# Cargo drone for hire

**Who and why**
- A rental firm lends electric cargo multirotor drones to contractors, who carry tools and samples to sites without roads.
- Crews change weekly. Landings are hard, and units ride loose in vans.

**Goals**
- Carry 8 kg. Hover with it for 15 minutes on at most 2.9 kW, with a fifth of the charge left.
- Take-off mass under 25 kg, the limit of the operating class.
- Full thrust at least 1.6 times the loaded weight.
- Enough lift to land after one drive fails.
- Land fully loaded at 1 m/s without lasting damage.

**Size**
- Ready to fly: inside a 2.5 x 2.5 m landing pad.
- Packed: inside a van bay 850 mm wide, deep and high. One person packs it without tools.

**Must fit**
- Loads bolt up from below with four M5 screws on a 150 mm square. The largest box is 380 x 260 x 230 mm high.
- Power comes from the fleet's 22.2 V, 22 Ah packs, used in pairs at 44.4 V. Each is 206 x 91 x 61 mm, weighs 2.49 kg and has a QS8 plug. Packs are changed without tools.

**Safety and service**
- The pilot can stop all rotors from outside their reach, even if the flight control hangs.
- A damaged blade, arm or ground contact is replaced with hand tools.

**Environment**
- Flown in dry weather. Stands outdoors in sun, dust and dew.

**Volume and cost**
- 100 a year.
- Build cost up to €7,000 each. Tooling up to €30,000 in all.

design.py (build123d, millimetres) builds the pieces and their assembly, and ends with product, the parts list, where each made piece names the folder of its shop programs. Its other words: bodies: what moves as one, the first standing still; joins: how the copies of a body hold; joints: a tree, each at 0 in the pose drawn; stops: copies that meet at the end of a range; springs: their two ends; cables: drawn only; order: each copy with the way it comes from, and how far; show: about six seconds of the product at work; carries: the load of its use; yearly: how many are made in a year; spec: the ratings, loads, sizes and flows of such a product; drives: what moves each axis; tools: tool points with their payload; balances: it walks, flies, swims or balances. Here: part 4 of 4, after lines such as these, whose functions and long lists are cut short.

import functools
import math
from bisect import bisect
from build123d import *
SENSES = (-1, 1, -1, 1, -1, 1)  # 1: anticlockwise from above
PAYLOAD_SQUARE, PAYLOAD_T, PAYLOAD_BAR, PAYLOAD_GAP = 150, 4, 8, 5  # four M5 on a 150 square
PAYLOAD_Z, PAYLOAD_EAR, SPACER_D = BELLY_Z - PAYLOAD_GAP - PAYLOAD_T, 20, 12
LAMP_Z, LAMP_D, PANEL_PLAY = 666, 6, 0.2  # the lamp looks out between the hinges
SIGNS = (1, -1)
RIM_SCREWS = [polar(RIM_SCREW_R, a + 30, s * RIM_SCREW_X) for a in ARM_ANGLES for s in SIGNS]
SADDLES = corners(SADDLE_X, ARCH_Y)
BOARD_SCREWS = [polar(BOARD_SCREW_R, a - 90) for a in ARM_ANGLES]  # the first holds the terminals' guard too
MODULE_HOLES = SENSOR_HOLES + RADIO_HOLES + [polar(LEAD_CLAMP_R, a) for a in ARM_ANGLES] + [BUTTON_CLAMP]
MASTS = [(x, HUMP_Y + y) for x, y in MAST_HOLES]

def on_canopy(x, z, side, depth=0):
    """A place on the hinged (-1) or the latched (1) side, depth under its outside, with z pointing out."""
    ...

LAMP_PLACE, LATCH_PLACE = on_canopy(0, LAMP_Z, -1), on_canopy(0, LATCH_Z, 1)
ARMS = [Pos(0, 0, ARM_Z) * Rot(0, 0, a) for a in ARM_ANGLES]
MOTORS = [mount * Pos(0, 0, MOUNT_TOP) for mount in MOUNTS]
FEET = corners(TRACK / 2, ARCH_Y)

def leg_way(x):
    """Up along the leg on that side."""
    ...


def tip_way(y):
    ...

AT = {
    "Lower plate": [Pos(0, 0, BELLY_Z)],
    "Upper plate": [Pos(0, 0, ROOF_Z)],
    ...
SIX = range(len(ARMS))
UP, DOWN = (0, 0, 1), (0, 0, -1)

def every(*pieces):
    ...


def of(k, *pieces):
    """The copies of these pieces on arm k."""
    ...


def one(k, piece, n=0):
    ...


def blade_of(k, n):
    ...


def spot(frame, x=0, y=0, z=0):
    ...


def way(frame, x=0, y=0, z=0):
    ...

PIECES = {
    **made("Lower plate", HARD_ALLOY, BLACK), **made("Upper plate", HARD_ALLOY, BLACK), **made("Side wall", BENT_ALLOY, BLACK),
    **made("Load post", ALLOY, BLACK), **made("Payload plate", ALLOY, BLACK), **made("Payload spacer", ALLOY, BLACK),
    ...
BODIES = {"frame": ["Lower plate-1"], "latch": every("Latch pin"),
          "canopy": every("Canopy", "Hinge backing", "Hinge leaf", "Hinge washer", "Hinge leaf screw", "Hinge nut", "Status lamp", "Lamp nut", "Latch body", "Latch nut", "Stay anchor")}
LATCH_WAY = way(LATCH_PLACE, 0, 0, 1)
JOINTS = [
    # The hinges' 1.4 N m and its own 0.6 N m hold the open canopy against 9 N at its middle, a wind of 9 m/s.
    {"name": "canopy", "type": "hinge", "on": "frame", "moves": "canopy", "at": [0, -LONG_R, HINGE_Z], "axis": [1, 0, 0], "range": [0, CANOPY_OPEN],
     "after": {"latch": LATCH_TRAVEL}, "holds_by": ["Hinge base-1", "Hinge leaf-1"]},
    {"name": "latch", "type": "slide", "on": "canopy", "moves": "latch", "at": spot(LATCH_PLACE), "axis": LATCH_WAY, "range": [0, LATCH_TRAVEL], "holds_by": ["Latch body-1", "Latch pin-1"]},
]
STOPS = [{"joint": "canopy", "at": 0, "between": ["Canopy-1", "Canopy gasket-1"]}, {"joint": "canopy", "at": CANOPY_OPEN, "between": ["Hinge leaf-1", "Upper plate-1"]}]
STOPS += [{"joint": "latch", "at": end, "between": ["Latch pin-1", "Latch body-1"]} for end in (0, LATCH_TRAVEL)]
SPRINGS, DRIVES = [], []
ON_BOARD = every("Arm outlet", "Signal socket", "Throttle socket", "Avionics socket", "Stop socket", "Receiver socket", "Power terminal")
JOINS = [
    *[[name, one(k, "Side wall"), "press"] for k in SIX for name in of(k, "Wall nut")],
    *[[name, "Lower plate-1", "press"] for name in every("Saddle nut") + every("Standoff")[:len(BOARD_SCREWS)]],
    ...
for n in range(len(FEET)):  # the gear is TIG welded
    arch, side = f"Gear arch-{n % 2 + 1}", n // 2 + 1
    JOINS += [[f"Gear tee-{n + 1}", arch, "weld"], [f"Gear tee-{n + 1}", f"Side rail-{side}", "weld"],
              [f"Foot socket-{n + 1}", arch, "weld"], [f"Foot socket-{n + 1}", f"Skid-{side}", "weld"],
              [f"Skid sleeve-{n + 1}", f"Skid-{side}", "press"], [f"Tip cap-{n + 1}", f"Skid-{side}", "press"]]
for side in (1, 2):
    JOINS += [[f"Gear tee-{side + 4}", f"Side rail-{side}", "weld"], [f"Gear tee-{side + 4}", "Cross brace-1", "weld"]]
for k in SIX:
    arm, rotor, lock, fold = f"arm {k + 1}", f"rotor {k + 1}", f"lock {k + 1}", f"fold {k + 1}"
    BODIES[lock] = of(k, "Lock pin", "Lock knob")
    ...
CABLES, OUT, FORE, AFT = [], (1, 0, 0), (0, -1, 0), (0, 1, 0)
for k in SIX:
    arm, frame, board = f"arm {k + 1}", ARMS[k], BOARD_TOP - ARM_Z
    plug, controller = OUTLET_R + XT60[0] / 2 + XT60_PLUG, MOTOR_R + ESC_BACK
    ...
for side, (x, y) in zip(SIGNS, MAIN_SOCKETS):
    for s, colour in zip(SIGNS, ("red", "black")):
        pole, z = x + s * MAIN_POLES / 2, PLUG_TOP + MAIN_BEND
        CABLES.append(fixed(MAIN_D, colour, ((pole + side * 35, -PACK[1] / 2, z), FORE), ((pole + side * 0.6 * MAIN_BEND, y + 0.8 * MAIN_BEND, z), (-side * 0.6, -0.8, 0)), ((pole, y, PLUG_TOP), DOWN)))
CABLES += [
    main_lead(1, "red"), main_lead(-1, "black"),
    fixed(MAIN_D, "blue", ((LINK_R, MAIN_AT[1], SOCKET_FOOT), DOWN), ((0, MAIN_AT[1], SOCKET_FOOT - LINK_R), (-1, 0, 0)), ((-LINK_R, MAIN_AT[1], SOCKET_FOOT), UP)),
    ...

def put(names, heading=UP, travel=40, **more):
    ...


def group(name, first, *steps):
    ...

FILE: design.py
def arm_steps(k):
    """Motor, arm and fold of arm k are built on the bench, and go on to the lower plate as one."""
    out, back, left, right = (way(ARMS[k], *v) for v in ((1, 0), (-1, 0), (0, 1), (0, -1)))
    bearing = lambda n: [one(k, "Bearing inner ring", n), one(k, "Bearing outer ring", n)]
    tag = lambda name: f"{name} {k + 1}"
    return [
        group(tag("bell"), one(k, "Motor bell"), put(of(k, "Motor shaft")), put(of(k, "Magnet ring"), DOWN)),
        group(tag("motor"), one(k, "Motor base"), put(bearing(0), DOWN), put(bearing(1)), put(of(k, "Stator")), put(of(k, "Bearing spring")),
              put(tag("@bell")), put(of(k, "Shaft retainer"), DOWN), put(of(k, "Shaft screw"), DOWN)),
        group(tag("cover"), one(k, "Mount cover"), put(of(k, "Speed controller")), put(of(k, "Controller screw"), DOWN),
              put(of(k, "Bullet plug"), out, 60), put(of(k, "Feed plug"), back)),
        group(tag("pod"), one(k, "Motor mount"), put(of(k, "Mount bush"), back, 50), put(of(k, "Lead grommet")), put(tag("@motor")), put(of(k, "Motor screw"), DOWN)),
        group(tag("fork"), one(k, "Arm bracket"), put(of(k, "Bracket bush"), out, 60), put(of(k, "Lock spring"), out, 60), put(of(k, "Lock pin"), left, 60), put(one(k, "Lock knob", 0), right), put(one(k, "Lock knob", 1), left)),
        group(tag("root"), one(k, "Arm socket"), put(of(k, "Socket bush"), out), put(of(k, "Friction washer"), right)),
        group(tag("boom"), one(k, "Arm tube"), put(one(k, "Tube insert", 0), back), put(one(k, "Tube insert", 1), out), put(tag("@root"), back), put(one(k, "Tube screw", 0), DOWN),
              put(tag("@pod"), out), put(one(k, "Tube screw", 1), left), put(one(k, "Tube screw", 2), right), put(of(k, "Pinch screw"), right),
              put(tag("@fork"), back), put(of(k, "Lead roller")), put(of(k, "Fold pin"), left, 60),
              *[put(name, right) for name in of(k, "Disc spring", "Fold washer", "Fold nut")], put(tag("@cover"), DOWN), put(of(k, "Cover screw"), DOWN)),
        put(tag("@boom")), put(of(k, "Bracket screw")[:4], DOWN), put(of(k, "Arm plug"), out, 12),
    ]


def propeller_steps(k):
    """Its blades are a pair, matched within 0.1 g. It is balanced on a mandrel, with shims under the lighter side's nut."""
    name, washers = f"propeller {k + 1}", of(k, "Thrust washer")
    return [group(name, one(k, "Hub yoke"), put(of(k, "Blade bush")), put(washers[0::2]), put([blade_of(k, n) for n in (0, 1)]), put(washers[1::2]), put(of(k, "Blade spring")),
                  put(of(k, "Hub plate")), put(of(k, "Blade screw")), put(of(k, "Blade nut"), DOWN)),
            put("@" + name), put(of(k, "Hub screw"))]


INSIDE_CANOPY = way(on_canopy(0, LAMP_Z, -1), 0, 0, -1)
OUTSIDE_CANOPY = [-v for v in INSIDE_CANOPY]
ORDER = [
    *[group(f"rail {n + 1}", f"Side rail-{n + 1}", put(f"Gear tee-{n + 5}", AFT, 180)) for n in (0, 1)],
    group("brace", "Cross brace-1", put("@rail 1", OUT), put("@rail 2", (-1, 0, 0))),
    *[group(f"arch {n + 1}", f"Gear arch-{n + 1}", *[put(f"Gear tee-{n + m + 1}", -leg_way(FEET[m][0]), 330) for m in (0, 2)]) for n in (0, 1)],
    *[group(f"runner {n + 1}", f"Skid-{n + 1}", put(every("Foot socket")[2 * n:2 * n + 2], leg_way(s))) for n, s in enumerate(SIGNS)],
    *[group(f"clamp {n + 1}", saddle, put(f"Saddle pad-{n + 1}", DOWN if n < len(SADDLES) else UP)) for n, saddle in enumerate(every("Gear saddle"))],
    # Once welded, the gear is solution treated in its jig at 530 C, quenched and aged 8 h at 175 C; clamps, sleeves and caps follow.
    group("gear", "@brace", put("@arch 1", AFT), put("@arch 2", FORE), *[put(f"@runner {n + 1}", -leg_way(s)) for n, s in enumerate(SIGNS)],
          *[put(f"@clamp {n + 1}", UP if n < len(SADDLES) else DOWN) for n in range(2 * len(SADDLES))],
          *[{"put": [name], "along": f"Skid-{n // 2 + 1}"} for n, name in enumerate(every("Skid sleeve"))],
          *[put(name, tip_way(y)) for name, (_, y) in zip(every("Tip cap"), FEET)]),
    group("board", "Distribution board-1", put(ON_BOARD)),
    {"put": ["Lower plate-1"]}, put(every("Standoff")[:len(BOARD_SCREWS)], DOWN), put(every("Saddle nut")),
    put("@board"), put(every("Board screw")), *[put(every(name)) for name in ("Terminal guard", "Ring lug", "Terminal washer", "Terminal screw", "Terminal lid", "Lid washer", "Lid screw")],
    put(every("Current sensor", "Data radio", "Lead clamp")), put(every("Module screw")[:len(MODULE_HOLES)], DOWN), put("Arming button-1", DOWN), put("Button nut-1"),
    put(every("Antenna jack")), put(every("Antenna nut"), DOWN),

    *[group(f"wall {k + 1}", one(k, "Side wall"), put(of(k, "Wall nut")[0::2], DOWN, 15), put(of(k, "Wall nut")[1::2], UP, 15)) for k in SIX],
    *[put(f"@wall {k + 1}") for k in SIX], put(every("Rim screw")[:len(RIM_SCREWS)], DOWN), put(every("Load post")),
    group("payload plate", "Payload plate-1", put(every("Payload nut"))),
    put(every("Payload spacer"), DOWN), put("@payload plate", DOWN), put(every("Payload screw"), DOWN),
    *[step for k in SIX for step in arm_steps(k)],
    group("deck", "Upper plate-1", put(every("Deck nut"), DOWN), put(every("Standoff")[len(BOARD_SCREWS):], DOWN), put(every("Battery socket")), put(every("Socket screw")),
          put(every("Latch block", "Antenna mast")), put(every("Latch block screw") + every("Mast screw")[:len(MASTS)], DOWN)),
    put("@deck"), put([name for k in SIX for name in of(k, "Bracket screw")[4:]] + every("Rim screw")[len(RIM_SCREWS):] + every("Load post screw")),
    put("@gear", DOWN), put(every("Saddle screw"), DOWN), put(every("Rod antenna", "Stub antenna"), DOWN),
    group("pilot", "Controller plate-1", put("Flight controller-1"), put(every("Module screw")[len(MODULE_HOLES):], DOWN)),
    group("tray", "Battery tray-1", put(every("Pack cushion")[:2], FORE), put(every("Pack cushion")[2:], AFT), put(every("Damper")), put("@pilot")),
    put("@tray"), put(every("Tray screw")), put(every("Satellite receiver", "Control receiver", "Canopy gasket")), put(every("Mast screw")[len(MASTS):]),
    # The straps lie open in the tray's slots before the packs go in
    put(every("Battery pack"), UP, 80), {"put": every("Battery strap"), "in_place": "threaded"}, put(every("Battery plug")),
    *[put([f"Hinge base-{n}", f"Hinge leaf-{n}"]) for n in (1, 2)], put(every("Hinge base screw")),
    group("hood", "Canopy-1", put("Hinge backing-1", INSIDE_CANOPY), put("Status lamp-1", OUTSIDE_CANOPY), put("Lamp nut-1", INSIDE_CANOPY), put("Latch nut-1", way(LATCH_PLACE, 0, 0, -1)),
          put("Stay anchor-1", way(AT["Stay anchor"][0], 0, 0, 1))),
    put(every("Hinge nut"), INSIDE_CANOPY, 10), put("@hood", UP, 110), put(every("Hinge washer"), OUTSIDE_CANOPY), put(every("Hinge leaf screw"), OUTSIDE_CANOPY),
    put(["Latch body-1", "Latch pin-1"], LATCH_WAY),
    *[step for k in SIX for step in propeller_steps(k)],
]


def spin(turns, yaw=0):
    return {f"rotor {k + 1}": 360 * (turns + yaw * SENSES[k]) for k in SIX}


product = {
    "name": "Cargo hexacopter",
    "yearly": 100,
    "pieces": PIECES,
    "bodies": BODIES,
    "joins": JOINS,
    "joints": JOINTS,
    "stops": STOPS,
    "springs": SPRINGS,
    "drives": DRIVES,
    "tools": [{"on": "Payload plate-1", "at": [0, 0, PAYLOAD_Z], "payload_kg": 8}],
    "balances": True,
    "cables": CABLES,
    "order": ORDER,
    "show": [{"move": spin(1), "seconds": 1.5}, {"move": spin(5), "seconds": 2, "steady": True},
             {"move": spin(8, 1), "seconds": 1.5, "steady": True}, {"move": spin(9, 1), "seconds": 1}],
    "carries": [{"on": ["Payload plate-1"], "newtons": 80}],
    # Power and time are for hovering with the full load.
    "spec": {"grams": 16000, "volts": 44.4, "watts": 2900, "run_hours": 0.25, "mates": [["Payload plate-1", f"holes {PAYLOAD_SQUARE}"]],
             "loads": [{"on": "Motor mount-1", "newtons": 80, "way": list(UP), "at": spot(MOTORS[0])}]},  # one rotor's full thrust
}
